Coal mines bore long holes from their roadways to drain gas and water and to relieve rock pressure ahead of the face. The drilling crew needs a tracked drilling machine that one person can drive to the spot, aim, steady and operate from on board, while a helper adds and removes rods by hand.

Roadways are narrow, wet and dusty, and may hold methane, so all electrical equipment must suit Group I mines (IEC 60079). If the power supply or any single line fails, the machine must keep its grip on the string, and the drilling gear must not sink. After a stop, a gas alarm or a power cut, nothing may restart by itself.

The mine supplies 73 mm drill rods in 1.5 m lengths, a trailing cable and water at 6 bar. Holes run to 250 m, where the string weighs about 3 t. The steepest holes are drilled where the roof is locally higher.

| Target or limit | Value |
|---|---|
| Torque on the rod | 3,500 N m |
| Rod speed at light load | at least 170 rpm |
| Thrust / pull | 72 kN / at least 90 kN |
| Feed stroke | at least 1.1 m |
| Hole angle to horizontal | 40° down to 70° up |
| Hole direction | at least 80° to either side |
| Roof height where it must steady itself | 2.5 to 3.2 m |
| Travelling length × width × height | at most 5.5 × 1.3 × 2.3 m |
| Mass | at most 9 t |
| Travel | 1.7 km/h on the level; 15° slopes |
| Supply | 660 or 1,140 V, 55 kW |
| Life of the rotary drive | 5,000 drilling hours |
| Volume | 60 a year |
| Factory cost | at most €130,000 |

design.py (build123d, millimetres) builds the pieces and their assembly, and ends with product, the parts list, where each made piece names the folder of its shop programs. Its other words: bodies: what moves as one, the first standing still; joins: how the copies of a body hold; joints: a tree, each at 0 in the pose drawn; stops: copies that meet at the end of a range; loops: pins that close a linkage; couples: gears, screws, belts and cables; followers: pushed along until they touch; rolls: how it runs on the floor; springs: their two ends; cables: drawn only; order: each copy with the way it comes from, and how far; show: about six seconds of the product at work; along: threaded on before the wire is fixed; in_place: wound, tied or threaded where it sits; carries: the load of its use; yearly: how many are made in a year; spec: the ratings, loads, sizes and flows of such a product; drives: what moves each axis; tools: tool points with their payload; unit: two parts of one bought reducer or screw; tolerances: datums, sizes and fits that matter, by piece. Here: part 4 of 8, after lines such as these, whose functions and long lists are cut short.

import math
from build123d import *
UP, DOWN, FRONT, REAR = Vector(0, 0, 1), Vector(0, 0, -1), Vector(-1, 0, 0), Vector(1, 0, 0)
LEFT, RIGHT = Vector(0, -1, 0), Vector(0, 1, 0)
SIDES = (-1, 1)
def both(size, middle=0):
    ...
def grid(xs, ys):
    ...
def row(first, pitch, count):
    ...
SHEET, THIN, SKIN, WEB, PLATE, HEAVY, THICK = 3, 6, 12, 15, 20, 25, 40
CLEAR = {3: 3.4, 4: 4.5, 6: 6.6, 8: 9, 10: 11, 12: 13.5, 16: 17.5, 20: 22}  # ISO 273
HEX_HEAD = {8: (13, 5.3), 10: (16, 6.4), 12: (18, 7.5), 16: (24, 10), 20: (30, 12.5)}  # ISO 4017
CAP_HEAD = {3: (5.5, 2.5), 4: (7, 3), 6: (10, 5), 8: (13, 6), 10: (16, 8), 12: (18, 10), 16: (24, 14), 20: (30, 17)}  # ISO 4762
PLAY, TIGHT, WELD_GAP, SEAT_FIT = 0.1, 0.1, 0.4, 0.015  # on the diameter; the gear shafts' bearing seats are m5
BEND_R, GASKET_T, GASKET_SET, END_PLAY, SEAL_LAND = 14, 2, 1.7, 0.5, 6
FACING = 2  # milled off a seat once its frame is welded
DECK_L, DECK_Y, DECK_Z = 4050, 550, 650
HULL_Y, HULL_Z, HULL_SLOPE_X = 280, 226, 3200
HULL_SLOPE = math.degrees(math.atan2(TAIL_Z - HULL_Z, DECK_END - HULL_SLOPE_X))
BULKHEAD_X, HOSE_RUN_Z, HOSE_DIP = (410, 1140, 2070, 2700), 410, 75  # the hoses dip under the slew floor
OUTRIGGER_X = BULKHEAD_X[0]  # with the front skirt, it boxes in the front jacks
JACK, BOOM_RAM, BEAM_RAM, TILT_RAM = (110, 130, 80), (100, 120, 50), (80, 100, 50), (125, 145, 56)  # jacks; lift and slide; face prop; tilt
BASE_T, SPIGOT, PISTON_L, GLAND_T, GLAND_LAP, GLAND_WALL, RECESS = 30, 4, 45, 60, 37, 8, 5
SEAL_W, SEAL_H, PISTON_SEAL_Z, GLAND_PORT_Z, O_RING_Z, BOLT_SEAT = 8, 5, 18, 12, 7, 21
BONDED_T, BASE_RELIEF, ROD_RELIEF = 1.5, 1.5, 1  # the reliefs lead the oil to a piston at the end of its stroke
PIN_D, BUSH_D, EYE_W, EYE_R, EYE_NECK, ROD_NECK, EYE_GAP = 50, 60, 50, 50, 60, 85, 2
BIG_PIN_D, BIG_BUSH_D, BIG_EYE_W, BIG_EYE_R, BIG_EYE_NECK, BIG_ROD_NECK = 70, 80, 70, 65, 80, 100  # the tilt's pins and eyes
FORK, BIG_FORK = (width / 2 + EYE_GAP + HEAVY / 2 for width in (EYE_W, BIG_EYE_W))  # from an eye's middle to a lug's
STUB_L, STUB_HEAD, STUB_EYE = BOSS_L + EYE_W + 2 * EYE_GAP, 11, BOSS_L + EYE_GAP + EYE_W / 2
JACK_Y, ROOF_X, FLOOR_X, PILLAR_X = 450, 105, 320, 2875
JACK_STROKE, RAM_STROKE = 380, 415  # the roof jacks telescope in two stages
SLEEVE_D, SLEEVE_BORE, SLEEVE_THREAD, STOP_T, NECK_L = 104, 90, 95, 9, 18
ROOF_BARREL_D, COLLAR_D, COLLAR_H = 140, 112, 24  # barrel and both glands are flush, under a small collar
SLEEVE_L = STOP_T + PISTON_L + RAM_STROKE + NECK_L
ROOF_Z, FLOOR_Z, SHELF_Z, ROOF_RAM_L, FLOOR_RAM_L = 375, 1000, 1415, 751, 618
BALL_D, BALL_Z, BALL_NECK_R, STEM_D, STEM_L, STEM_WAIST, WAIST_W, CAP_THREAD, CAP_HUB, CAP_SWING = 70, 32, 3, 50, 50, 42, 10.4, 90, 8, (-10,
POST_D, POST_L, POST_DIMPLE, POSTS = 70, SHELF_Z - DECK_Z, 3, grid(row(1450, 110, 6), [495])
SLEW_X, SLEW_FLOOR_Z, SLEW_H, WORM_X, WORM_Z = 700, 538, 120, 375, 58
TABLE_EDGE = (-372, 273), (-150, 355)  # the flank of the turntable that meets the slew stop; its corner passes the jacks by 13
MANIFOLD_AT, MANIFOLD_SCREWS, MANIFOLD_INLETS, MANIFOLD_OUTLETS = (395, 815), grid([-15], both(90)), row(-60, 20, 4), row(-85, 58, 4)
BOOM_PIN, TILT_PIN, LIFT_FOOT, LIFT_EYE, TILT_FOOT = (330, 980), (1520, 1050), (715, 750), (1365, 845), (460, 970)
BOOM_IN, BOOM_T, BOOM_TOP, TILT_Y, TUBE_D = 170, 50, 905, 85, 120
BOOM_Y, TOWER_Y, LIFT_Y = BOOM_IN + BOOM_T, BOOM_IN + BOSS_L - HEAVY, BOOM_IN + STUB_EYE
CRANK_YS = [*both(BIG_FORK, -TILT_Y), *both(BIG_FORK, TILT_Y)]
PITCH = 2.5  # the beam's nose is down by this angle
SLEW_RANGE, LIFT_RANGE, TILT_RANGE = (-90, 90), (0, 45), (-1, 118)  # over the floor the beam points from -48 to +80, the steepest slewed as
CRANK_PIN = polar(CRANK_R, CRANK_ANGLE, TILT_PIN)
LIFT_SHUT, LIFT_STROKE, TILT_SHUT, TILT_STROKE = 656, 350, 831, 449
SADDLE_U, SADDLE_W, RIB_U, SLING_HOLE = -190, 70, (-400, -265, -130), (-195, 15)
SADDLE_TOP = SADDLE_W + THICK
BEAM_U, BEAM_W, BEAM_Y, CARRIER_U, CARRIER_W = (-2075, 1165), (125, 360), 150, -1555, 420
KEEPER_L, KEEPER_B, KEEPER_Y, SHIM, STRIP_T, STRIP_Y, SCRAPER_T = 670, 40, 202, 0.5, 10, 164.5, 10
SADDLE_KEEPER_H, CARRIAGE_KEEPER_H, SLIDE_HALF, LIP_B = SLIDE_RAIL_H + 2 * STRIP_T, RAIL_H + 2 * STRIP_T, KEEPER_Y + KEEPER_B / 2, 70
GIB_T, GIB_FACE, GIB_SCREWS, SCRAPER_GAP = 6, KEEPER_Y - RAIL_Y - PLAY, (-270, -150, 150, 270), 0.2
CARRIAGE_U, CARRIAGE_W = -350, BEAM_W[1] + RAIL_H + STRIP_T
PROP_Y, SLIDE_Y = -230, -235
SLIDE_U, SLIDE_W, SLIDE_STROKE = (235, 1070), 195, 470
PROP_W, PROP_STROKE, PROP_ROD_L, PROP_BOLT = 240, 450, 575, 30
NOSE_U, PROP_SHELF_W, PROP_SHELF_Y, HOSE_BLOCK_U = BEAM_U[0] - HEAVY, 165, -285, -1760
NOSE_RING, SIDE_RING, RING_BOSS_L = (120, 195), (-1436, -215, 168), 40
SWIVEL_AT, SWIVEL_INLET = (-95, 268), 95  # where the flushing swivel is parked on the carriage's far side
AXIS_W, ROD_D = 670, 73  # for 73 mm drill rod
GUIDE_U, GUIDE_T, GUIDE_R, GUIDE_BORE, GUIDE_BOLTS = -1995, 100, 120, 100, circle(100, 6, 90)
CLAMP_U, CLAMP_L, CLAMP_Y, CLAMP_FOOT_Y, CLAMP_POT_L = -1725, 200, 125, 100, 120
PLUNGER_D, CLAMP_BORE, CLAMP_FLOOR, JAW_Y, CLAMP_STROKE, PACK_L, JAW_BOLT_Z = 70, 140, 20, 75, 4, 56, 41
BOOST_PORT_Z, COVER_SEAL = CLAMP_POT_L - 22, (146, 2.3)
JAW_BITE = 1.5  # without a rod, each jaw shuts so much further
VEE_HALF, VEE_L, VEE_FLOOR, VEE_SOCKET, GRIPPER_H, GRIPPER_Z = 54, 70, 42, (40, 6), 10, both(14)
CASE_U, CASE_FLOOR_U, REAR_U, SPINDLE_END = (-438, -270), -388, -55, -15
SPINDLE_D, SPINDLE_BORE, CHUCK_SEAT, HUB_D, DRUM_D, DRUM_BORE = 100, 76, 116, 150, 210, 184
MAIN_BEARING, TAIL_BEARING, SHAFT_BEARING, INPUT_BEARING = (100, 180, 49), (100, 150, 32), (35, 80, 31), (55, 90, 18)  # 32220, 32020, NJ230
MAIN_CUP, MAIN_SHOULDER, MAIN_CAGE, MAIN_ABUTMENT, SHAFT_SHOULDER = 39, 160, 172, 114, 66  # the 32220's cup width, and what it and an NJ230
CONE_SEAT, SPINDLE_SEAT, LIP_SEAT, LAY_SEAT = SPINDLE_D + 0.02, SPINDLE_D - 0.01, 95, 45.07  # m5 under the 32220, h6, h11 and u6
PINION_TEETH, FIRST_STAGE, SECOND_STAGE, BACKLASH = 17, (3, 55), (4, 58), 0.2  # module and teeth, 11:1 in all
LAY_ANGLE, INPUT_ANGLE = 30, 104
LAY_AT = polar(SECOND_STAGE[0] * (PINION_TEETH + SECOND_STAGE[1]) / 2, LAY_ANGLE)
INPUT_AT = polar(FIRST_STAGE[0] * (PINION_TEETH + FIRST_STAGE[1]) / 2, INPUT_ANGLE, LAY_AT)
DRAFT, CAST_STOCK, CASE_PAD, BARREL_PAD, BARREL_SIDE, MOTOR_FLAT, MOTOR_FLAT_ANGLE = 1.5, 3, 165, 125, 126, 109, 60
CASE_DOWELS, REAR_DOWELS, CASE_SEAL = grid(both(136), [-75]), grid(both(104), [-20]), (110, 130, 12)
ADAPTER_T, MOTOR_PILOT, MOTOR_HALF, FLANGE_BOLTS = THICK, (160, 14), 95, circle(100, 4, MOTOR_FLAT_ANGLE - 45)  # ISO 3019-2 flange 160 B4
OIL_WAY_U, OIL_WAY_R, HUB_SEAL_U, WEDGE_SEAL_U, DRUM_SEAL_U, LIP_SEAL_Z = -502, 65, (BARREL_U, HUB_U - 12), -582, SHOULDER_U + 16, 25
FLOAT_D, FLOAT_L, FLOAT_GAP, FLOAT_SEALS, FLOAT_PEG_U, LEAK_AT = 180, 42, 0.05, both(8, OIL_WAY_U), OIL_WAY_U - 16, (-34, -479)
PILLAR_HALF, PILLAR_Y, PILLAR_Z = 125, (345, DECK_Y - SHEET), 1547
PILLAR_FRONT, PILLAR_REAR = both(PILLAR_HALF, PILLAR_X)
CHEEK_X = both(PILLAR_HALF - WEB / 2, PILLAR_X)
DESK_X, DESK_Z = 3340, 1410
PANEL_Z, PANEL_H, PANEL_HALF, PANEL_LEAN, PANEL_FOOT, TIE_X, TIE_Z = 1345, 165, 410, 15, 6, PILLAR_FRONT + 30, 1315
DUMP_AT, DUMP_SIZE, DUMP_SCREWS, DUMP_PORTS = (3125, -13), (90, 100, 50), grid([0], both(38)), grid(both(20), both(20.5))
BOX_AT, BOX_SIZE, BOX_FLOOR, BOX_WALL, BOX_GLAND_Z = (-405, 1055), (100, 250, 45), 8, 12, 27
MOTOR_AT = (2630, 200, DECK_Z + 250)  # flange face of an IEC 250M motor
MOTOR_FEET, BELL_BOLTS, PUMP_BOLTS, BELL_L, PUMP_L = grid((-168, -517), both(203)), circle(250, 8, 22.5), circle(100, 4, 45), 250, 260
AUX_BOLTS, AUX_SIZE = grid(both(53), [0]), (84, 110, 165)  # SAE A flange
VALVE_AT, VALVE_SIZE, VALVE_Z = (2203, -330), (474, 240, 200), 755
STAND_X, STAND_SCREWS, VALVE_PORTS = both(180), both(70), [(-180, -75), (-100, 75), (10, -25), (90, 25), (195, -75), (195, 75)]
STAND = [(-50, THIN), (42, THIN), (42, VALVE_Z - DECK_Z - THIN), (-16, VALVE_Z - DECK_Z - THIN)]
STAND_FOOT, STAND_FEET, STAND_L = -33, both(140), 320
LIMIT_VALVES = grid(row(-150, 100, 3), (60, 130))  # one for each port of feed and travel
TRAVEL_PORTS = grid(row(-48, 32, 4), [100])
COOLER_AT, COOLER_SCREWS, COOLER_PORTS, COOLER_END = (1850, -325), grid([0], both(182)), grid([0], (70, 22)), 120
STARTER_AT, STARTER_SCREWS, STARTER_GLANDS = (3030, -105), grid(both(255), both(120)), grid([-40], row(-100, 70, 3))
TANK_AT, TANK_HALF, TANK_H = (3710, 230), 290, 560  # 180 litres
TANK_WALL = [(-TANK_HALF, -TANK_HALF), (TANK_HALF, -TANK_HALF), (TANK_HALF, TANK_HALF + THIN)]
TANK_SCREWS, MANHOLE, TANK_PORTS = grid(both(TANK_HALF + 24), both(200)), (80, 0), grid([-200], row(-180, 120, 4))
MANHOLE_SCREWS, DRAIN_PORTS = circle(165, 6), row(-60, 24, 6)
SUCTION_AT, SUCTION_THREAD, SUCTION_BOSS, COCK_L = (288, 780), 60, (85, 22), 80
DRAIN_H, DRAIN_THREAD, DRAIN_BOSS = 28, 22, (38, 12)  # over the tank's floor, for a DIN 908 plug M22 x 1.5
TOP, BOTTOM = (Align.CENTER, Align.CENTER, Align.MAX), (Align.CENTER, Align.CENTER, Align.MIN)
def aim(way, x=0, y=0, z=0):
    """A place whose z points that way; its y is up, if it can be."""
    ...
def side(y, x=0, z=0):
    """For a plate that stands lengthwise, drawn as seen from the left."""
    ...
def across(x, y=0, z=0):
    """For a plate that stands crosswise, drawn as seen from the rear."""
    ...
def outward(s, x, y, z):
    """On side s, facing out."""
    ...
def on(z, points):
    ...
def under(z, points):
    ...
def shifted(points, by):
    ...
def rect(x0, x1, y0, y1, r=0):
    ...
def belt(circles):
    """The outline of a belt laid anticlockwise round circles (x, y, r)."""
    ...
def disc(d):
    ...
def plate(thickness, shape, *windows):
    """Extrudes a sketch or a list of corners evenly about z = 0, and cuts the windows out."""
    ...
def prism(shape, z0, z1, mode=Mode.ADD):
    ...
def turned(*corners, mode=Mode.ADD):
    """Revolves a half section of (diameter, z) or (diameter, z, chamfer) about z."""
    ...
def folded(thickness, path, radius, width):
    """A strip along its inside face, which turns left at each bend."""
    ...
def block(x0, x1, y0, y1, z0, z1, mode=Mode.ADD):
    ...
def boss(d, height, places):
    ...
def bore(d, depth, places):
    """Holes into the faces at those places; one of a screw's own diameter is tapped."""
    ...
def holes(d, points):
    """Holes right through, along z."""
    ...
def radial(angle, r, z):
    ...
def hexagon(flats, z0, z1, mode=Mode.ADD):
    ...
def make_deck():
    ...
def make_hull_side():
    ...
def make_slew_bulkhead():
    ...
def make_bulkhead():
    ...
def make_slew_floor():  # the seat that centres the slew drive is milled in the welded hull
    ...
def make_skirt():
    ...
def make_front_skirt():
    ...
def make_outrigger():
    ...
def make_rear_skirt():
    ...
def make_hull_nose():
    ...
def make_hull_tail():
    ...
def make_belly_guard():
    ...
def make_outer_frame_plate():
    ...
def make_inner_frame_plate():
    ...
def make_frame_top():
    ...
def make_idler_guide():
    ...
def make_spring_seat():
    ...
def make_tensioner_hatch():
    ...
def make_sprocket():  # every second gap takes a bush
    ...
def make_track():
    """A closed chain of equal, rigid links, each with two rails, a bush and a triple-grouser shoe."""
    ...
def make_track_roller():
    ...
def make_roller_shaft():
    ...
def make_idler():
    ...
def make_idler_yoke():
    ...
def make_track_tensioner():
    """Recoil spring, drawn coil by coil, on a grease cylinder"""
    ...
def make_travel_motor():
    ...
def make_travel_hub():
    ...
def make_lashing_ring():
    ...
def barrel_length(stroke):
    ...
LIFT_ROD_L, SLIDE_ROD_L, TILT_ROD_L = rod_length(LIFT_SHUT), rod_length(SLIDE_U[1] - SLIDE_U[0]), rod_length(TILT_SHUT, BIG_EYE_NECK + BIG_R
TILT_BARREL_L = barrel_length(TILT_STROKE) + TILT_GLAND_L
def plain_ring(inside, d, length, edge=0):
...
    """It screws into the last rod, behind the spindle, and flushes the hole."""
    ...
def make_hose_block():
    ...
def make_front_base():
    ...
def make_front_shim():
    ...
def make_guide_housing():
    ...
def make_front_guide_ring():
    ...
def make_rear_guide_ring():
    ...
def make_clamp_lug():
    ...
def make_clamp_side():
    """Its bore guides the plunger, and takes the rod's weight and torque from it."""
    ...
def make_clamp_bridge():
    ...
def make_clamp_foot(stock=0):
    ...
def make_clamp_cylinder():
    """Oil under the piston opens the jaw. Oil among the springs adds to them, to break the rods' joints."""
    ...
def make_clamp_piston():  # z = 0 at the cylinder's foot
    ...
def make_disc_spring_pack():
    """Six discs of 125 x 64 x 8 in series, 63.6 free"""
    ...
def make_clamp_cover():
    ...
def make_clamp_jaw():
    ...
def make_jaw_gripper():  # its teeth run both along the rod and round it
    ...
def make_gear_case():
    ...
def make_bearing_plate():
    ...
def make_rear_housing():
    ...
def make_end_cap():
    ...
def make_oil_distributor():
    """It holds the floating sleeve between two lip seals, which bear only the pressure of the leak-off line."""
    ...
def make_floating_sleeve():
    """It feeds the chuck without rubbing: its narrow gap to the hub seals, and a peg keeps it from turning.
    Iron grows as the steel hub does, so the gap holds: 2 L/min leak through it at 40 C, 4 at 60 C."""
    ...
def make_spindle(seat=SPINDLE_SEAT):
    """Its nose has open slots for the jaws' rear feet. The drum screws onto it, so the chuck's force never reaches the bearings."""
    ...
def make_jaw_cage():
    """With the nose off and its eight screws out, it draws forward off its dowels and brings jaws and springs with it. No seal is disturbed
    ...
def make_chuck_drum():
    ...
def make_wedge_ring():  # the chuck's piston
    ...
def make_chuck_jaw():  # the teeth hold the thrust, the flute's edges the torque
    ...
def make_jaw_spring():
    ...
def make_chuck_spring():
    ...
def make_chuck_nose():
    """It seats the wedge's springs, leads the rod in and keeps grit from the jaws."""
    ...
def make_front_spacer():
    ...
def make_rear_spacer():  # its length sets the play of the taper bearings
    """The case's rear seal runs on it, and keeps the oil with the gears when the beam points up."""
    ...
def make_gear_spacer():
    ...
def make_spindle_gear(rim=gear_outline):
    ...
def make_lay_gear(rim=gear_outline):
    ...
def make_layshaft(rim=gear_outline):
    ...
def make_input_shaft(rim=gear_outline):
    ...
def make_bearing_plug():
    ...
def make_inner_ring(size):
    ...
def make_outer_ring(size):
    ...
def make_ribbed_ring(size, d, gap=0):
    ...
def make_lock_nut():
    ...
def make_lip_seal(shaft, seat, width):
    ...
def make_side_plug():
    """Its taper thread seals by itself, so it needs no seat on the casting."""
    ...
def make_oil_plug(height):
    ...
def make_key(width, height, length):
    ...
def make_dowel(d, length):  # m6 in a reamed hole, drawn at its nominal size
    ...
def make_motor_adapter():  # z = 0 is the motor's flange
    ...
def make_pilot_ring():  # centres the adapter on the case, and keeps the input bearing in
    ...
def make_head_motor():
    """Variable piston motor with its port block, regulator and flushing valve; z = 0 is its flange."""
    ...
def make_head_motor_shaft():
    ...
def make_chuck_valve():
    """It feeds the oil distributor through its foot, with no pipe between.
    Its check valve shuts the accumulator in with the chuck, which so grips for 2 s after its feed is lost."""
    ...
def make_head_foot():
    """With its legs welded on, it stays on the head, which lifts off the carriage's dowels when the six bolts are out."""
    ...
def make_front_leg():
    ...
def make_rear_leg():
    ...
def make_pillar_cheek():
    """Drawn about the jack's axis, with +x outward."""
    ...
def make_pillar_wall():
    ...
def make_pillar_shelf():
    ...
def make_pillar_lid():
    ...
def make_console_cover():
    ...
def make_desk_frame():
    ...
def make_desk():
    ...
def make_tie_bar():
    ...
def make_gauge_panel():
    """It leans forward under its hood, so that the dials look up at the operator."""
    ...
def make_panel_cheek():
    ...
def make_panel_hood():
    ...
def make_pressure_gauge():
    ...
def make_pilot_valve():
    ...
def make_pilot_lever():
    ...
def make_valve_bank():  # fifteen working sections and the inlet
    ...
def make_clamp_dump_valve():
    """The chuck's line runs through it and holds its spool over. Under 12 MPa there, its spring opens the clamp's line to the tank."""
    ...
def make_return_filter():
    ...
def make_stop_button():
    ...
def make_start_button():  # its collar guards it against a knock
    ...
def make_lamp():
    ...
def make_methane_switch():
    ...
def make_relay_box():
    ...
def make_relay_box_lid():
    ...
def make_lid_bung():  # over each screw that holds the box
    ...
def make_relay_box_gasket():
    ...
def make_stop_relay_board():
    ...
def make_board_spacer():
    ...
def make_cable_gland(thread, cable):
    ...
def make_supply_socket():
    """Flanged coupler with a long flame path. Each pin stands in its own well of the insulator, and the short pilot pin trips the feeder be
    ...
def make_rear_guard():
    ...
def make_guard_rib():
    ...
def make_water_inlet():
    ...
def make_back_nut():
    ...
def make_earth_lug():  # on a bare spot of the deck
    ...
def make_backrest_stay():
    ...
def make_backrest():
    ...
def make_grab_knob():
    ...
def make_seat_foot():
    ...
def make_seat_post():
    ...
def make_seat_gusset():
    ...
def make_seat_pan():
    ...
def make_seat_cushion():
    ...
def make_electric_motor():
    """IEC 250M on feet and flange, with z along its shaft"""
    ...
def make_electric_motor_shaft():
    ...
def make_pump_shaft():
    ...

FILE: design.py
def make_jaw_coupling():
    with BuildPart() as p:
        turned((65, 55), (125, 55), (125, 125), (160, 125), (160, 185), (110, 185), (110, 232), (40, 232), (40, 170), (0, 170), (0, 140), (65, 140))
        block(0, 36.8, *both(9), 55, 140, Mode.SUBTRACT)
        block(0, 24.3, *both(6), 170, 232, Mode.SUBTRACT)
    return p.part


def make_bell_housing():
    with BuildPart() as p:
        turned((450, 0), (550, 0), (550, PLATE), (450, PLATE), (245, 95), (245, BELL_L), (160, BELL_L), (160, BELL_L - 25),
               (215, BELL_L - 25), (215, 85), (430, 6), (450, 6))
        bore(16, PLATE, under(0, BELL_BOLTS))
        bore(16, 25, on(BELL_L, PUMP_BOLTS))
    return p.part


def make_main_pump():  # ISO 3019-2 flange with a 160 pilot
    with BuildPart() as p:
        prism(rect(*both(92), *both(92), 20), 0, PLATE)
        turned((0, -9), (160 - PLAY, -9, 1), (160 - PLAY, 0), (150, 0), (150, 190), (0, 190))
        prism(rect(*both(95), *both(55), 15), 170, PUMP_L)
        block(-35, 35, 60, 125, 70, 180)  # load-sensing regulator
        x, y = SUCTION_AT[0] - MOTOR_AT[1], SUCTION_AT[1] - MOTOR_AT[2]
        prism([(95, 38), (x + 38, 38, 28), (x + 38, y - 38, 36), (x - 38, y - 38, 36), (x - 38, -38), (95, -38)], 177, 253)  # suction elbow, 50 bore
        bore(45, 209, [aim(DOWN, z=-9)])
        bore(CLEAR[16], PLATE, on(PLATE, PUMP_BOLTS))
        bore(10, 25, on(PUMP_L, AUX_BOLTS))
    return p.part


def make_auxiliary_pump():
    width, height, length = AUX_SIZE
    with BuildPart() as p:
        prism(belt([(*AUX_BOLTS[0], 14), (0, -8, 42), (*AUX_BOLTS[1], 14), (0, 8, 42)]), 0, SKIN)
        prism(rect(*both(width / 2), *both(height / 2), 18), SKIN, length)
        block(*both(20), height / 2, height / 2 + 40, length - 70, length - 5)  # pressure compensator
        holes(CLEAR[10], AUX_BOLTS)
    return p.part


def make_main_valve():
    length, width, height = VALVE_SIZE
    with BuildPart() as p:
        prism(rect(*both(length / 2), *both(width / 2), 6), 0, height)
        boss(36, 100, on(height, VALVE_PORTS))
        boss(32, 55, [aim(FRONT, x, y, height + 78) for x, y in VALVE_PORTS])
        boss(34, 80, [across(length / 2, y, 115) for y in row(-80, 80, 3)])
        boss(26, 20, under(0, TRAVEL_PORTS))
        boss(24, 35, [aim(RIGHT, x, width / 2, z) for x, z in LIMIT_VALVES])
        boss(18, 6, [aim(LEFT, length / 2 - 25, -width / 2, 40)])  # gauge port's plug
        bore(12, 25, under(0, grid(STAND_X, STAND_SCREWS)))
    return p.part


def make_valve_stand():
    with BuildPart() as p:
        folded(THIN, STAND, BEND_R, STAND_L)
        bore(CLEAR[12], THIN, [aim(LEFT, STAND_FOOT, 0, y) for y in STAND_FEET] + [aim(RIGHT, 0, VALVE_Z - DECK_Z, y) for y in STAND_SCREWS])
    return p.part


def make_oil_cooler():
    with BuildPart() as p:
        block(-40, 40, -200, 200, 0, SKIN)
        for y in both(80):
            block(-40, 40, y - 8, y + 8, SKIN, 130)
        boss(170, 300, [side(150, 0, 185)])
        boss(200, 24, [side(y + 12, 0, 185) for y in both(COOLER_END)])
        boss(40, 30, on(260, COOLER_PORTS))
        boss(22, 115, [aim(FRONT, 0, y, 185) for y in both(COOLER_END)])  # water
        boss(20, 35, [aim(DOWN, -104, -COOLER_END, 185)])  # branch for the flushing hose
        holes(CLEAR[12], COOLER_SCREWS)
    return p.part


def make_starter():
    """Its door faces the left console cover. The isolator's handle, which also resets the trips, comes through the desk frame to the seat."""
    with BuildPart() as p:
        for y in both(120):
            block(-275, 275, y - 25, y + 25, 0, SKIN)
        prism(rect(*both(200), *both(175), 25), SKIN, 540)
        block(-20, 175, -197, -175, 110, 510)
        boss(30, 125, [across(200, -95, 400)])
        block(315, 330, *both(12, -95), 330, 415)
        boss(50, 30, [across(200, -60, 110), aim(FRONT, -200, -100, 90)])
        boss(24, 25, on(540, STARTER_GLANDS))
        holes(CLEAR[12], STARTER_SCREWS)
    return p.part


def make_tank_floor():
    with BuildPart() as p:
        plate(THIN, rect(*both(TANK_HALF + 37), *both(TANK_HALF + 15), 15))
        holes(CLEAR[12], TANK_SCREWS)
    return p.part


def make_tank_wall():
    with BuildPart() as p:
        folded(THIN, TANK_WALL, BEND_R, TANK_H)
    return p.part


def make_tank_outlet_wall():
    with BuildPart() as p:
        folded(THIN, TANK_WALL, BEND_R, TANK_H)
        bore(SUCTION_THREAD + 10, THIN, [across(TANK_HALF + THIN, TANK_AT[1] - SUCTION_AT[0], SUCTION_AT[1] - DECK_Z - THIN - TANK_H / 2)])
        bore(DRAIN_THREAD + 10, THIN, [side(-TANK_HALF - THIN, 0, DRAIN_H - TANK_H / 2)])
    return p.part


def tank_boss(m, d, high):
    spigot = m + 10 - WELD_GAP
    with BuildPart() as p:
        turned((m, -THIN), (spigot, -THIN, 1), (spigot, 0), (d, 0), (d, high, 1), (m, high))
    return p.part


def make_suction_boss():
    return tank_boss(SUCTION_THREAD, *SUCTION_BOSS)


def make_drain_boss():
    return tank_boss(DRAIN_THREAD, *DRAIN_BOSS)


def make_tank_plug():  # DIN 908
    with BuildPart() as p:
        turned((0, -14), (DRAIN_THREAD, -14), (DRAIN_THREAD, 0), (27, 0), (27, 4, 1), (0, 4))
        hexagon(10, -3.5, 4, Mode.SUBTRACT)
    return p.part


def make_suction_cock():
    with BuildPart() as p:
        turned((0, -20), (SUCTION_THREAD, -20), (SUCTION_THREAD, 0), (64, 0), (64, COCK_L, 2), (0, COCK_L))
        hexagon(80, 0, 50)
        boss(16, 52, [aim(RIGHT, z=25)])
        holes(50, [(0, 0)])
    return p.part


def make_tank_top():
    with BuildPart() as p:
        plate(SKIN, rect(*both(TANK_HALF + 12), *both(TANK_HALF + 12), 15))
        holes(280, [MANHOLE])
        holes(36, TANK_PORTS)
        holes(8, shifted(MANHOLE_SCREWS, MANHOLE))
    return p.part


def manhole_disc(thickness, *windows):
    with BuildPart() as p:
        plate(thickness, disc(360), *windows)
        holes(CLEAR[8], MANHOLE_SCREWS)
    return p.part


def make_tank_cover():
    return manhole_disc(THIN)


def make_tank_gasket():
    return manhole_disc(GASKET_T, disc(290))


def make_tank_pipe():
    with BuildPart() as p:
        turned((0, -490), (33, -490), (33, -16), (36, -16), (36, 0), (50, 0), (50, 60, 6), (0, 60))
        boss(40, 50, [aim(FRONT, z=34)])
        bore(27, 525, [aim(DOWN, z=-490)])
        bore(28, 64, [aim(FRONT, -50, 0, 34)])
    return p.part


def make_drain_pipe():
    with BuildPart() as p:
        turned((27, -490), (33, -490), (33, -16), (36, -16), (36, 0), (50, 0), (50, 20), (27, 20))
        prism(rect(*both(22), *both(DRAIN_PORTS[-1] + 14), 6), 20, 50)
        boss(18, 28, [aim(FRONT, -22, y, 34) for y in DRAIN_PORTS])
    return p.part


def make_tank_breather():
    with BuildPart() as p:
        turned((0, -250), (6, -250), (6, -16), (36, -16), (36, 0), (50, 0), (50, 20), (80, 20), (80, 65, 8), (0, 65))
    return p.part


# ======================================================================== Screws

def make_hex_bolt(m, length):
    flats, height = HEX_HEAD[m]
    with BuildPart() as p:
        Cylinder(m / 2, length, align=TOP)
        hexagon(flats, 0, height)
    return p.part


def make_cap_screw(m, length):
    head, key = CAP_HEAD[m]
    with BuildPart() as p:
        turned((0, -length), (m, -length), (m, 0), (head, 0), (head, m), (0, m))
        hexagon(key, m / 2, m, Mode.SUBTRACT)
    return p.part


def make_countersunk_screw(m, length):
    with BuildPart() as p:
        turned((0, -length), (m, -length), (m, -0.62 * m), (2.2 * m, -0.02 * m), (0, -0.02 * m))
        hexagon(2 * m / 3, -m / 2, 0, Mode.SUBTRACT)
    return p.part


def make_nut(m, height):
    with BuildPart() as p:
        hexagon(HEX_HEAD[m][0], 0, height)
        holes(m, [(0, 0)])
    return p.part


def make_set_screw(m, length):
    with BuildPart() as p:
        Cylinder(m / 2, length, align=TOP)
        hexagon(m / 2, -m / 2, 0, Mode.SUBTRACT)
    return p.part


# ======================================================================== Places

BEAM = Pos(TILT_PIN[0], 0, TILT_PIN[1]) * Rot(0, -PITCH, 0)
BEAM_REAR, BEAM_UP = Plane(BEAM).x_dir, Plane(BEAM).z_dir
HEAD = BEAM * across(0, 0, AXIS_W)
POWER = across(*MOTOR_AT)
FLIP = Rot(180, 0, 0)


def handed(s, x, y, z):
    """For a piece drawn for the left side: it is turned end for end on the right."""
    return Pos(x, s * y, z) * Rot(0, 0, 90 + 90 * s)


def pinned(foot, head, y, neck=EYE_NECK):
    """A cylinder's barrel between two pins, with its ports upward."""
    way = Vector(head[0] - foot[0], 0, head[1] - foot[1]).normalized()
    return Location(Plane((foot[0], y, foot[1]), x_dir=way.cross(RIGHT), z_dir=way)) * Pos(0, 0, neck + BASE_T)


def along(places, *heights):
    return [place * Pos(0, 0, z) for place in places for z in heights]


def foot_eyes(barrels, neck):
    return [at * Rot(-90, 0, -90) for at in along(barrels, -BASE_T - neck)]


def rod_eyes(pistons, reach):
    return [at * Rot(90, 0, -90) for at in along(pistons, PISTON_L - RECESS + reach)]


def slew_stop_place(s, angle):
    """Where the turntable's flank on side s stands when it is slewed by that angle."""
    a, b = (Vector(x, s * y) for x, y in TABLE_EDGE)
    return Pos(SLEW_X, 0, DECK_Z) * Rot(0, 0, angle) * Location(Plane(a + (b - a) / 4, x_dir=UP.cross(b - a) * s, z_dir=UP))


def port(place, d, z, way):
    """A fitting in a port on +x, whose hose leaves that way."""
    return place * Location(Plane((d / 2, 0, z), x_dir=way, z_dir=REAR))


def base_port(place, size, way):
    return port(place, size[1], -BASE_T / 2, way)


def gland_port(place, size, stroke, way):
    return port(place, size[1] + 2 * GLAND_WALL, barrel_length(stroke) + GLAND_PORT_Z, way)


def mesh_angle(angle, teeth, toward):
    """How a pinion stands that lies in that direction from a wheel which stands at that angle."""
    return toward + 180 + 180 / PINION_TEETH + (toward - angle) * teeth / PINION_TEETH


ROOF_JACKS = [Pos(x, s * JACK_Y, z) * Rot(0, 0, -90 * s) for x, z in ((ROOF_X, ROOF_Z), (PILLAR_X, ROOF_Z + SHELF_Z - DECK_Z)) for s in SIDES]
FLOOR_JACKS = [Pos(x, s * JACK_Y, FLOOR_Z) * Rot(0, 0, 180 if x == FLOOR_X else -90 * s) * FLIP for x in (FLOOR_X, PILLAR_X) for s in SIDES]
ROOF_SEATS, FLOOR_SEATS = along(ROOF_JACKS, DECK_Z - ROOF_Z), [at * FLIP for at in along(FLOOR_JACKS, FLOOR_Z - DECK_Z)]
ROD_Z = PISTON_L - RECESS  # from a piston's back to its rod
ROOF_PISTONS, FLOOR_PISTONS = along(ROOF_JACKS, SPIGOT + STOP_T), along(FLOOR_JACKS, SPIGOT)
ROOF_GLANDS, FLOOR_GLANDS = along(ROOF_JACKS, barrel_length(JACK_STROKE)), along(FLOOR_JACKS, barrel_length(JACK_STROKE))
SLEEVES, COLLARS = along(ROOF_JACKS, SPIGOT), along(ROOF_JACKS, SPIGOT + SLEEVE_L)
RAM_TIPS = along(ROOF_PISTONS, ROD_Z + ROOF_RAM_L) + along(FLOOR_PISTONS, ROD_Z + FLOOR_RAM_L)
POST_FEET = [at * Rot(0, 0, 90) for at in on(DECK_Z + STEM_L, POSTS)]
POST_ENDS = [at * end for at in POST_FEET for end in (Pos(-POST_DIMPLE, 0, 0), Pos(0, 0, POST_L))]
CAPS = along(RAM_TIPS, BALL_Z)
LIFTS = [pinned(LIFT_FOOT, LIFT_EYE, y) for y in both(LIFT_Y)]
TILTS = [pinned(TILT_FOOT, CRANK_PIN, y, BIG_EYE_NECK) for y in both(TILT_Y)]
LIFT_WAY, TILT_WAY = Plane(LIFTS[0]).z_dir, Plane(TILTS[0]).z_dir
LIFT_PISTONS = along(LIFTS, SPIGOT + math.dist(LIFT_FOOT, LIFT_EYE) - LIFT_SHUT)
TILT_OUT = math.dist(TILT_FOOT, CRANK_PIN) - TILT_SHUT
TILT_PISTONS = along(TILTS, SPIGOT + TILT_OUT)
SLIDES = [BEAM * across(SLIDE_U[0] + EYE_NECK + BASE_T, SLIDE_Y, SLIDE_W) * Rot(0, 0, 180)]
PROPS = [BEAM * aim(FRONT, BEAM_U[0] + GLAND_T + barrel_length(PROP_STROKE), PROP_Y, PROP_W)]
SLIDE_PISTONS, PROP_PISTONS = along(SLIDES, SPIGOT), along(PROPS, SPIGOT)
LIFT_GLANDS, TILT_GLANDS = along(LIFTS, barrel_length(LIFT_STROKE)), along(TILTS, TILT_BARREL_L)
SLIDE_GLANDS, PROP_GLANDS = along(SLIDES, barrel_length(SLIDE_STROKE)), along(PROPS, barrel_length(PROP_STROKE))
RAMS, RAM_GLANDS, RAM_PISTONS = LIFTS + SLIDES, LIFT_GLANDS + SLIDE_GLANDS, LIFT_PISTONS + SLIDE_PISTONS  # the three cylinders of 100 bore
FOOT_EYES, TILT_FOOT_EYES = foot_eyes(RAMS, EYE_NECK), foot_eyes(TILTS, BIG_EYE_NECK)
ROD_EYES = rod_eyes(LIFT_PISTONS, LIFT_ROD_L + ROD_NECK) + rod_eyes([SLIDE_PISTONS[0] * Rot(0, 0, -90)], SLIDE_ROD_L + ROD_NECK)
TILT_ROD_EYES = rod_eyes(TILT_PISTONS, TILT_ROD_L + BIG_ROD_NECK)
ROOF_VALVES, ROOF_MANIFOLDS = [base_port(at, JACK, UP) for at in ROOF_JACKS], [port(at, ROOF_BARREL_D, GLAND_PORT_Z, DOWN) for at in ROOF_GLANDS[:2]]
ROOF_ELBOWS = [port(at, ROOF_BARREL_D, GLAND_PORT_Z, RIGHT * s) for at, s in zip(ROOF_GLANDS[2:], SIDES)]
FLOOR_VALVES = [base_port(at, JACK, way) for at, way in zip(FLOOR_JACKS, (UP, UP, DOWN, DOWN))]
FLOOR_ELBOWS = [gland_port(at, JACK, JACK_STROKE, UP) for at in FLOOR_JACKS]
LIFT_VALVES, LIFT_ELBOWS = [base_port(at, BOOM_RAM, UP) for at in LIFTS], [gland_port(at, BOOM_RAM, LIFT_STROKE, DOWN) for at in LIFTS]
TILT_VALVES, TILT_ROD_VALVES = [base_port(at, TILT_RAM, DOWN) for at in TILTS], [port(at, TILT_RAM[1], GLAND_PORT_Z, DOWN) for at in TILT_GLANDS]
SLIDE_VALVES, SLIDE_ROD_VALVES = [base_port(SLIDES[0], BOOM_RAM, DOWN)], [gland_port(SLIDES[0], BOOM_RAM, SLIDE_STROKE, DOWN)]
PROP_VALVES, PROP_ELBOWS = [base_port(PROPS[0], BEAM_RAM, LEFT)], [gland_port(PROPS[0], BEAM_RAM, PROP_STROKE, DOWN)]
SLEEVE_ELBOWS = [port(at, ROOF_BARREL_D, GLAND_PORT_Z, LEFT * s) for at, s in zip(COLLARS, SIDES + SIDES[::-1])]
EYE_NIPPLE, BIG_EYE_NIPPLE, TUBE_NIPPLE, END_CAP_NIPPLE = aim(RIGHT, 0, EYE_R), aim(RIGHT, 0, BIG_EYE_R), across(TUBE_D / 2), aim(RIGHT, 0, 97.5, SKIN / 2)
BOOM_TUBE, SADDLE_TUBE = side(0, *BOOM_PIN) * Rot(0, 0, 90), side(0, *TILT_PIN)
STUBS = [*[outward(s, LIFT_EYE[0], BOOM_IN, LIFT_EYE[1]) for s in SIDES],
         BEAM * Pos(SLIDE_U[0], SLIDE_Y, SLIDE_W - STUB_EYE), BEAM * side(SLIDE_Y + STUB_EYE, SLIDE_U[1], SLIDE_W)]
PIN_ENDS = [aim(RIGHT * s, x, y + s * half, z) for (x, z), y, half in (
    (BOOM_PIN, 0, TOWER_Y + HEAVY), (LIFT_FOOT, -LIFT_Y, FORK + HEAVY / 2), (LIFT_FOOT, LIFT_Y, FORK + HEAVY / 2)) for s in SIDES]
TILT_PIN_ENDS = [outward(s, x, half, z) for (x, z), half in ((TILT_PIN, BOOM_Y), (TILT_FOOT, BOOM_Y), (CRANK_PIN, CRANK_YS[-1] + HEAVY / 2)) for s in SIDES]
SADDLE_KEEPERS = [BEAM * handed(s, SADDLE_U, KEEPER_Y, SADDLE_TOP + SADDLE_KEEPER_H / 2) for s in SIDES]
CARRIAGE_KEEPERS = [BEAM * handed(s, CARRIAGE_U, KEEPER_Y, CARRIAGE_W - CARRIAGE_KEEPER_H / 2) * Rot(0, 180, 0) for s in SIDES]
SADDLE_LIPS, CARRIAGE_LIPS = along(SADDLE_KEEPERS, SADDLE_KEEPER_H / 2 + SHIM), along(CARRIAGE_KEEPERS, CARRIAGE_KEEPER_H / 2 + SHIM)
LIP_STRIP, GIB_SCREW_Y = Pos(0, KEEPER_Y - STRIP_Y) * FLIP, GIB_FACE - GIB_T - 50
SADDLE_STRIPS = [BEAM * Pos(SADDLE_U, y, SADDLE_TOP) for y in both(STRIP_Y)]
CARRIAGE_STRIPS = [BEAM * Pos(CARRIAGE_U, y, CARRIAGE_W) * FLIP for y in both(STRIP_Y)]
NOSE_SHACKLE, HOIST_RING = BEAM * aim(FRONT, NOSE_U - RING_BOSS_L, *NOSE_RING), BEAM * aim(DOWN, *SIDE_RING)
CLAMP_JAWS = [HEAD * Pos(0, 0, CLAMP_U) * Rot(0, 0, a) for a in (180, 0)]
GRIPPERS = [Pos(-JAW_BITE, 0) * radial(a, ROD_D / 2 + GRIPPER_H, z) * FLIP for a, z in grid(both(45), GRIPPER_Z)]
GUIDE_FACES = [BEAM * aim(REAR * s, GUIDE_U + s * GUIDE_T / 2, 0, AXIS_W) for s in SIDES]
CLAMP_POTS = [BEAM * outward(s, CLAMP_U, CLAMP_Y, AXIS_W) * Rot(0, 0, 90 + 90 * s) for s in SIDES]
CLAMP_COVERS = [BEAM * outward(s, CLAMP_U, CLAMP_Y + CLAMP_POT_L, AXIS_W) for s in SIDES]
CLAMP_PORTS, BOOST_PORTS = ([pot * Location(Plane((-CLAMP_L / 2, 0, z), x_dir=(0, s, 0), z_dir=FRONT)) for pot, s in zip(CLAMP_POTS, SIDES)]
                            for z in (CLAMP_FLOOR + 10, BOOST_PORT_Z))
GUIDE_PORT = port(HEAD, 2 * GUIDE_R, GUIDE_U, LEFT)
CHUCK_VALVE = HEAD * Location(Plane((-BARREL_SIDE, 0, OIL_WAY_U), x_dir=DOWN, z_dir=FRONT))
LEAK_PORT = HEAD * Location(Plane((BARREL_SIDE, *LEAK_AT), x_dir=DOWN, z_dir=REAR))
DUMP_VALVE = Pos(*DUMP_AT, DESK_Z - SKIN)
LAY_TURN = mesh_angle(0, SECOND_STAGE[1], LAY_ANGLE)
LAYSHAFT = HEAD * Pos(*LAY_AT) * Rot(0, 0, LAY_TURN)
INPUT = HEAD * Pos(*INPUT_AT) * Rot(0, 0, mesh_angle(LAY_TURN, FIRST_STAGE[1], INPUT_ANGLE))
HEAD_MOTOR = HEAD * Pos(*INPUT_AT, CASE_U[0] - ADAPTER_T)
HOSE_BLOCK = BEAM * side(PROP_SHELF_Y, HOSE_BLOCK_U, PROP_SHELF_W)
SWIVEL = BEAM * Pos(*SWIVEL_AT, CARRIAGE_W + HEAVY)
MANIFOLD = side(-TOWER_Y - HEAVY, *MANIFOLD_AT)
RELAY_BOX = aim(FRONT, PILLAR_FRONT, *BOX_AT)
PANEL = across(PILLAR_FRONT - PANEL_FOOT, 0, PANEL_Z) * Rot(-PANEL_LEAN, 0, 0)
PANEL_WAY = Plane(PANEL).z_dir
TANK_TOP_Z = DECK_Z + THIN + TANK_H + SKIN
TANK_OUTLET = aim(FRONT, TANK_AT[0] - TANK_HALF - THIN, *SUCTION_AT)
TANK_DRAIN = aim(RIGHT, TANK_AT[0], TANK_AT[1] + TANK_HALF + THIN, DECK_Z + THIN + DRAIN_H)


if __name__ == "__main__":
    deck = make_deck()
    hull_side = make_hull_side()
    hull_tail = make_hull_tail()
    belly_guard = make_belly_guard()
    bulkhead = make_bulkhead()
    slew_bulkhead = make_slew_bulkhead()
    slew_stop = make_slew_stop()
    post_socket = make_post_socket()
    inner_frame_plate = make_inner_frame_plate()
    slew_floor = make_slew_floor()
    hull_nose = make_hull_nose()
    front_skirt = make_front_skirt()
    outrigger = make_outrigger()
    rear_skirt = make_rear_skirt()
    skirt = make_skirt()
    pillar_cheek = make_pillar_cheek()
    pillar_wall = make_pillar_wall()
    pillar_shelf = make_pillar_shelf()
    tie_bar = make_tie_bar()
    desk_frame = make_desk_frame()
    desk = make_desk()
    rear_guard = make_rear_guard()
    guard_rib = make_guard_rib()
    backrest_stay = make_backrest_stay()
    outer_frame_plate = make_outer_frame_plate()
    frame_top = make_frame_top()
    spring_seat = make_spring_seat()
    idler_guide = make_idler_guide()
    track_roller = make_track_roller()
    roller_shaft = make_roller_shaft()
    bolt_m16x40 = make_hex_bolt(16, 40)
    idler = make_idler()
    idler_yoke = make_idler_yoke()
    track_tensioner = make_track_tensioner()
    bolt_m20x40 = make_hex_bolt(20, 40)
    travel_motor = make_travel_motor()
    travel_hub = make_travel_hub()
    sprocket = make_sprocket()
    bolt_m16x45 = make_hex_bolt(16, 45)
    track = make_track()
    lashing_ring = make_lashing_ring()
    tensioner_hatch = make_tensioner_hatch()
    bolt_m8x16 = make_hex_bolt(8, 16)

    jack_barrel = make_jack_barrel()
    roof_jack_barrel = make_roof_jack_barrel()
    lift_barrel = make_lift_barrel()
    tilt_barrel = make_tilt_barrel()
    slide_barrel = make_slide_barrel()
    prop_barrel = make_prop_barrel()
    floor_jack_gland = make_floor_jack_gland()
    floor_jack_piston = make_floor_jack_piston()
    roof_jack_gland = make_roof_jack_gland()
    roof_jack_piston = make_roof_jack_piston()
    boom_cylinder_gland = make_boom_cylinder_gland()
    boom_cylinder_piston = make_boom_cylinder_piston()
    beam_cylinder_gland = make_beam_cylinder_gland()
    beam_cylinder_piston = make_beam_cylinder_piston()
    lift_rod = make_lift_rod()
    slide_rod = make_slide_rod()
    prop_rod = make_prop_rod()
    roof_ram = make_roof_ram()
    floor_ram = make_floor_ram()
    tilt_rod = make_tilt_rod()
    tilt_base = make_tilt_base()
    tilt_gland = make_tilt_gland()
    tilt_piston = make_tilt_piston()
    tilt_foot_eye = make_tilt_foot_eye()
    tilt_rod_eye = make_tilt_rod_eye()
    tilt_bush = make_tilt_bush()
    jack_cap = make_jack_cap()
    jack_ball = make_jack_ball()
    cap_nut = make_cap_nut()
    roof_post = make_roof_post()
    set_screw_m10x20 = make_set_screw(10, 20)
    prop_shoe = make_prop_shoe()
    pin_bush = make_pin_bush()
    grease_nipple = make_grease_nipple()
    o_ring_22 = make_o_ring(22)
    o_ring_30 = make_o_ring(30)
    port_elbow = make_port_elbow()
    lock_valve = make_lock_valve()
    port_valve = make_port_valve()
    jack_manifold = make_jack_manifold()
    port_tee = make_port_tee()
    wiper_50 = make_wiper(50)
    wiper_56 = make_wiper(56)
    wiper_80 = make_wiper(80)
    wiper_104 = make_wiper(104)
    guide_ring_50 = make_guide_ring(50)
    guide_ring_56 = make_guide_ring(56)
    guide_ring_80 = make_guide_ring(80)
    guide_ring_104 = make_guide_ring(104)
    piston_band_80 = make_piston_band(80)
    piston_band_90 = make_piston_band(90)
    piston_band_100 = make_piston_band(100)
    piston_band_110 = make_piston_band(110)
    piston_band_125 = make_piston_band(125)
    jack_base = make_jack_base()
    o_ring_121 = make_o_ring(121)
    rod_seal_80 = make_rod_seal(80)
    piston_seal_110 = make_piston_seal(110)
    cap_screw_m20x50 = make_cap_screw(20, 50)
    jack_flange = make_jack_flange()
    rod_seal_104 = make_rod_seal(104)
    piston_seal_90 = make_piston_seal(90)
    roof_jack_sleeve = make_roof_jack_sleeve()
    sleeve_gland = make_sleeve_gland()
    sleeve_stop = make_sleeve_stop()
    jack_shim = make_jack_shim()
    boom_cylinder_shim = make_boom_cylinder_shim()
    beam_cylinder_shim = make_beam_cylinder_shim()
    tilt_shim = make_tilt_shim()
    o_ring_92 = make_o_ring(92)
    pillar_lid = make_pillar_lid()
    cap_screw_m6x12 = make_cap_screw(6, 12)
    cap_spike = make_cap_spike()
    electric_motor = make_electric_motor()
    electric_motor_shaft = make_electric_motor_shaft()
    jaw_coupling = make_jaw_coupling()
    bell_housing = make_bell_housing()
    main_pump = make_main_pump()
    pump_shaft = make_pump_shaft()
    auxiliary_pump = make_auxiliary_pump()
    cap_screw_m16x40 = make_cap_screw(16, 40)
    cap_screw_m10x30 = make_cap_screw(10, 30)
    starter = make_starter()
    bolt_m12x30 = make_hex_bolt(12, 30)
    earth_lug = make_earth_lug()
    bolt_m20x50 = make_hex_bolt(20, 50)
    tank_floor = make_tank_floor()
    tank_wall = make_tank_wall()
    tank_outlet_wall = make_tank_outlet_wall()
    suction_boss = make_suction_boss()
    suction_cock = make_suction_cock()
    drain_boss = make_drain_boss()
    tank_plug = make_tank_plug()
    tank_top = make_tank_top()
    bolt_m12x25 = make_hex_bolt(12, 25)
    tank_gasket = make_tank_gasket()
    tank_cover = make_tank_cover()
    bolt_m8x20 = make_hex_bolt(8, 20)
    tank_pipe = make_tank_pipe()
    tank_breather = make_tank_breather()
    drain_pipe = make_drain_pipe()
    main_valve = make_main_valve()
    valve_stand = make_valve_stand()
    oil_cooler = make_oil_cooler()
    lamp = make_lamp()
    methane_switch = make_methane_switch()
    valve_bank = make_valve_bank()
    pilot_valve = make_pilot_valve()
    pilot_lever = make_pilot_lever()
    return_filter = make_return_filter()
    stop_button = make_stop_button()
    start_button = make_start_button()
    clamp_dump_valve = make_clamp_dump_valve()
    gauge_panel = make_gauge_panel()
    panel_cheek = make_panel_cheek()
    panel_hood = make_panel_hood()
    pressure_gauge = make_pressure_gauge()
    cap_screw_m4x8 = make_cap_screw(4, 8)
    relay_box = make_relay_box()
    relay_box_lid = make_relay_box_lid()
    lid_bung = make_lid_bung()
    stop_relay_board = make_stop_relay_board()
    board_spacer = make_board_spacer()
    cap_screw_m6x20 = make_cap_screw(6, 20)
    cap_screw_m3x12 = make_cap_screw(3, 12)
    cable_gland = make_cable_gland(12, 7)
    relay_box_gasket = make_relay_box_gasket()
    cap_screw_m4x12 = make_cap_screw(4, 12)
    supply_socket = make_supply_socket()
    bolt_m10x20 = make_hex_bolt(10, 20)
    water_inlet = make_water_inlet()
    back_nut = make_back_nut()
    console_cover = make_console_cover()
    seat_foot = make_seat_foot()
    seat_post = make_seat_post()
    seat_gusset = make_seat_gusset()
    seat_pan = make_seat_pan()
    seat_cushion = make_seat_cushion()
    backrest = make_backrest()
    grab_knob = make_grab_knob()
    slew_housing = make_slew_housing()
    slew_ring = make_slew_ring()
    slew_worm = make_slew_worm()
    bolt_m20x70 = make_hex_bolt(20, 70)
    cap_screw_m20x70 = make_cap_screw(20, 70)
    cap_screw_m10x25 = make_cap_screw(10, 25)
    turntable = make_turntable()
    tower = make_tower()
    lift_lug = make_lift_lug()
    tower_tie = make_tower_tie()
    boom_manifold = make_boom_manifold()
    cap_screw_m8x65 = make_cap_screw(8, 65)
    cap_screw_m16x110 = make_cap_screw(16, 110)
    stub_boss = make_stub_boss()
    boom_pin = make_boom_pin()
    tilt_pin = make_tilt_pin()
    crank_pin = make_crank_pin()
    lift_pin = make_lift_pin()
    stub_pin = make_stub_pin()
    pin_washer = make_pin_washer()
    tilt_washer = make_tilt_washer()
    bolt_m16x30 = make_hex_bolt(16, 30)
    boom_tube = make_boom_tube()
    tilt_anchor = make_tilt_anchor()
    boom_side = make_boom_side()
    boom_web = make_boom_web()
    boom_top_web = make_boom_top_web()
    saddle_tube = make_saddle_tube()
    saddle_crank = make_saddle_crank()
    saddle_plate = make_saddle_plate()
    saddle_rib = make_saddle_rib()
    bracket_cheek = make_bracket_cheek()
    bracket_flange = make_bracket_flange()
    bracket_rib = make_bracket_rib()
    bracket_bolt = make_hex_bolt(12, 35)
    hose_guide = make_hose_guide()
    water_swivel = make_water_swivel()
    swivel_screw = make_hex_bolt(10, 35)
    wear_strip = make_wear_strip()
    countersunk_screw_m6x20 = make_countersunk_screw(6, 20)
    boom_cylinder_base = make_boom_cylinder_base()
    o_ring_111 = make_o_ring(111)
    rod_seal_50 = make_rod_seal(50)
    rod_seal_56 = make_rod_seal(56)
    o_ring_39 = make_o_ring(39)
    o_ring_120 = make_o_ring(120)
    back_up_ring = make_back_up_ring()
    piston_seal_100 = make_piston_seal(100)
    cylinder_eye = make_cylinder_eye()
    rod_eye = make_rod_eye()
    beam_cylinder_base = make_beam_cylinder_base()
    o_ring_91 = make_o_ring(91)
    piston_seal_80 = make_piston_seal(80)
    clamp_piston = make_clamp_piston()
    clamp_jaw = make_clamp_jaw()
    jaw_gripper = make_jaw_gripper()
    disc_spring_pack = make_disc_spring_pack()
    clamp_cylinder = make_clamp_cylinder()
    rod_seal_70 = make_rod_seal(70)
    piston_seal_125 = make_piston_seal(125)
    piston_seal_140 = make_piston_seal(140)
    clamp_foot = make_clamp_foot()
    clamp_side = make_clamp_side()
    clamp_bridge = make_clamp_bridge()
    cap_screw_m12x110 = make_cap_screw(12, 110)
    clamp_cover = make_clamp_cover()
    cover_plug = make_oil_plug(5)
    o_ring_140 = make_o_ring(140)
    bonded_seal_12 = plain_ring(12.7, 18, BONDED_T)
    bolt_m16x160 = make_hex_bolt(16, 160)
    front_base = make_front_base()
    guide_housing = make_guide_housing()
    clamp_lug = make_clamp_lug()
    front_guide_ring = make_front_guide_ring()
    rear_guide_ring = make_rear_guide_ring()
    cap_screw_m12x30 = make_cap_screw(12, 30)
    feed_barrel = make_feed_barrel()
    feed_rod = make_feed_rod()
    beam_floor = make_beam_floor()
    beam_diaphragm = make_beam_diaphragm()
    beam_side = make_beam_side()
    rail_seat = make_rail_seat()
    nose_plate = make_nose_plate()
    nose_guard = make_nose_guard()
    tail_web = make_tail_web()
    tail_plate = make_tail_plate()
    carrier_top = make_carrier_top()
    prop_shelf = make_prop_shelf()
    shelf_rib = make_shelf_rib()
    tail_guard = make_tail_guard()
    ring_boss = make_ring_boss()
    feed_rail = make_feed_rail()
    slide_rail = make_slide_rail()
    countersunk_screw_m12x50 = make_countersunk_screw(12, 50)
    cap_screw_m12x45 = make_cap_screw(12, 45)
    cap_screw_m16x50 = make_cap_screw(16, 50)
    hoist_ring = make_hoist_ring()
    nose_shackle = make_nose_shackle()
    ring_lug = make_ring_lug()
    hose_block = make_hose_block()
    cap_screw_m8x50 = make_cap_screw(8, 50)
    front_shim = make_front_shim()
    keeper_shim = make_keeper_shim()
    rail_scraper = make_rail_scraper()
    saddle_scraper = make_saddle_scraper()
    saddle_gib = make_saddle_gib()
    gib_shim = make_gib_shim()
    carriage_gib = make_carriage_gib()
    set_screw_m12x50 = make_set_screw(12, 50)
    thin_nut_m12 = make_nut(12, 6)
    saddle_keeper = make_saddle_keeper()
    saddle_lip = make_saddle_lip()
    bolt_m16x120 = make_hex_bolt(16, 120)
    bolt_m16x150 = make_hex_bolt(16, 150)
    nut_m16 = make_nut(16, 14.8)
    spindle = make_spindle()
    jaw_cage = make_jaw_cage()
    chuck_valve = make_chuck_valve()
    drum_lock_screw = make_set_screw(6, 16)
    chuck_jaw = make_chuck_jaw()
    wedge_ring = make_wedge_ring()
    chuck_drum = make_chuck_drum()
    jaw_spring = make_jaw_spring()
    chuck_spring = make_chuck_spring()
    spindle_gear = make_spindle_gear()
    lay_gear = make_lay_gear()
    layshaft = make_layshaft()
    input_shaft = make_input_shaft()
    front_spacer = make_front_spacer()
    rear_spacer = make_rear_spacer()
    gear_spacer = make_gear_spacer()
    bearing_plug = make_bearing_plug()
    gear_case = make_gear_case()
    rear_housing = make_rear_housing()
    oil_distributor = make_oil_distributor()
    spindle_bearing_inner = make_inner_ring(MAIN_BEARING)
    spindle_bearing_outer = make_outer_ring((*MAIN_BEARING[:2], MAIN_CUP))
    tail_bearing_inner = make_inner_ring(TAIL_BEARING)
    tail_bearing_outer = make_outer_ring(TAIL_BEARING)
    shaft_bearing_inner = make_ribbed_ring(SHAFT_BEARING, SHAFT_BEARING[0], 0.04)
    shaft_bearing_outer = make_ribbed_ring(SHAFT_BEARING, SHAFT_BEARING[1])
    input_bearing_inner = make_ribbed_ring(INPUT_BEARING, INPUT_BEARING[0], 0.04)
    input_bearing_outer = make_ribbed_ring(INPUT_BEARING, INPUT_BEARING[1])
    piston_seal_184 = make_piston_seal(184)
    rod_seal_116 = make_rod_seal(116)
    o_ring_105 = make_o_ring(105)
    set_screw_m10x10 = make_set_screw(10, 10)
    chuck_nose = make_chuck_nose()
    cage_screw = make_cap_screw(12, 90)
    rotary_seal = make_lip_seal(HUB_D - FLOAT_GAP, FLOAT_D, 12)
    floating_sleeve = make_floating_sleeve()
    o_ring_175 = make_o_ring(175)
    set_screw_m6x20 = make_set_screw(6, 20)
    lay_key = make_key(14, 9, 32)
    spindle_key = make_key(20, 12, 70)
    head_motor = make_head_motor()
    head_motor_shaft = make_head_motor_shaft()
    motor_adapter = make_motor_adapter()
    pilot_ring = make_pilot_ring()
    lock_nut = make_lock_nut()
    lip_seal = make_lip_seal(LIP_SEAT, 120, 12)
    case_seal = make_lip_seal(*CASE_SEAL)
    end_cap = make_end_cap()
    dowel = make_dowel(10, 24)
    foot_dowel = make_dowel(16, 40)
    bearing_plate = make_bearing_plate()
    cap_screw_m10x60 = make_cap_screw(10, 60)
    filler_plug = make_oil_plug(16)
    drain_plug = make_oil_plug(3)
    side_plug = make_side_plug()
    bolt_m16x210 = make_hex_bolt(16, 210)
    cap_screw_m8x25 = make_cap_screw(8, 25)
    cap_screw_m12x35 = make_cap_screw(12, 35)
    carriage_plate = make_carriage_plate()
    feed_lug = make_feed_lug()
    feed_gusset = make_feed_gusset()
    head_foot = make_head_foot()
    front_leg = make_front_leg()
    rear_leg = make_rear_leg()
    cap_screw_m20x140 = make_cap_screw(20, 140)
    cap_screw_m20x100 = make_cap_screw(20, 100)
    carriage_keeper = make_carriage_keeper()
    carriage_lip = make_carriage_lip()
    bolt_m16x100 = make_hex_bolt(16, 100)

    assembly = Compound(children=[
        Pos(0, 0, DECK_Z - PLATE / 2) * deck,  # Deck-1
        *[side(y) * hull_side for y in both(HULL_Y - PLATE / 2)],  # Hull side
        *[across(x) * slew_bulkhead for x in BULKHEAD_X[:2]],  # Slew bulkhead
        *[across(x) * bulkhead for x in BULKHEAD_X[2:]],  # Bulkhead
        *[slew_stop_place(-s, angle) * slew_stop for s, angle in zip(SIDES, SLEW_RANGE)],  # Slew stop
        *[at * post_socket for at in along(POST_FEET, -STEM_L)],  # Post socket
        Pos(SLEW_X, 0, SLEW_FLOOR_Z + FACING - THICK / 2) * slew_floor,  # Slew floor-1
        side(0) * hull_nose,  # Hull nose-1
        Pos(HULL_SLOPE_X, 0, HULL_Z) * Rot(0, -HULL_SLOPE, 0) * Pos(0, 0, -SKIN / 2) * hull_tail,  # Hull tail-1
        across(SKIN / 2) * front_skirt,  # Front skirt-1
        *[aim(REAR * s, OUTRIGGER_X) * outrigger for s in SIDES],  # Outrigger
        across(DECK_L - SKIN / 2) * rear_skirt,  # Rear skirt-1
        *[side(y) * skirt for y in both(DECK_Y - SKIN / 2)],  # Skirt
        *[aim(REAR * s, x, s * JACK_Y) * pillar_cheek for s in SIDES for x in CHEEK_X],  # Pillar cheek
        *[side(y, PILLAR_X) * pillar_wall for y in both(PILLAR_Y[0] - WEB / 2)],  # Pillar wall
        *[handed(s, PILLAR_X, JACK_Y, SHELF_Z - HEAVY / 2) * Rot(0, 0, 180) * pillar_shelf for s in SIDES],  # Pillar shelf
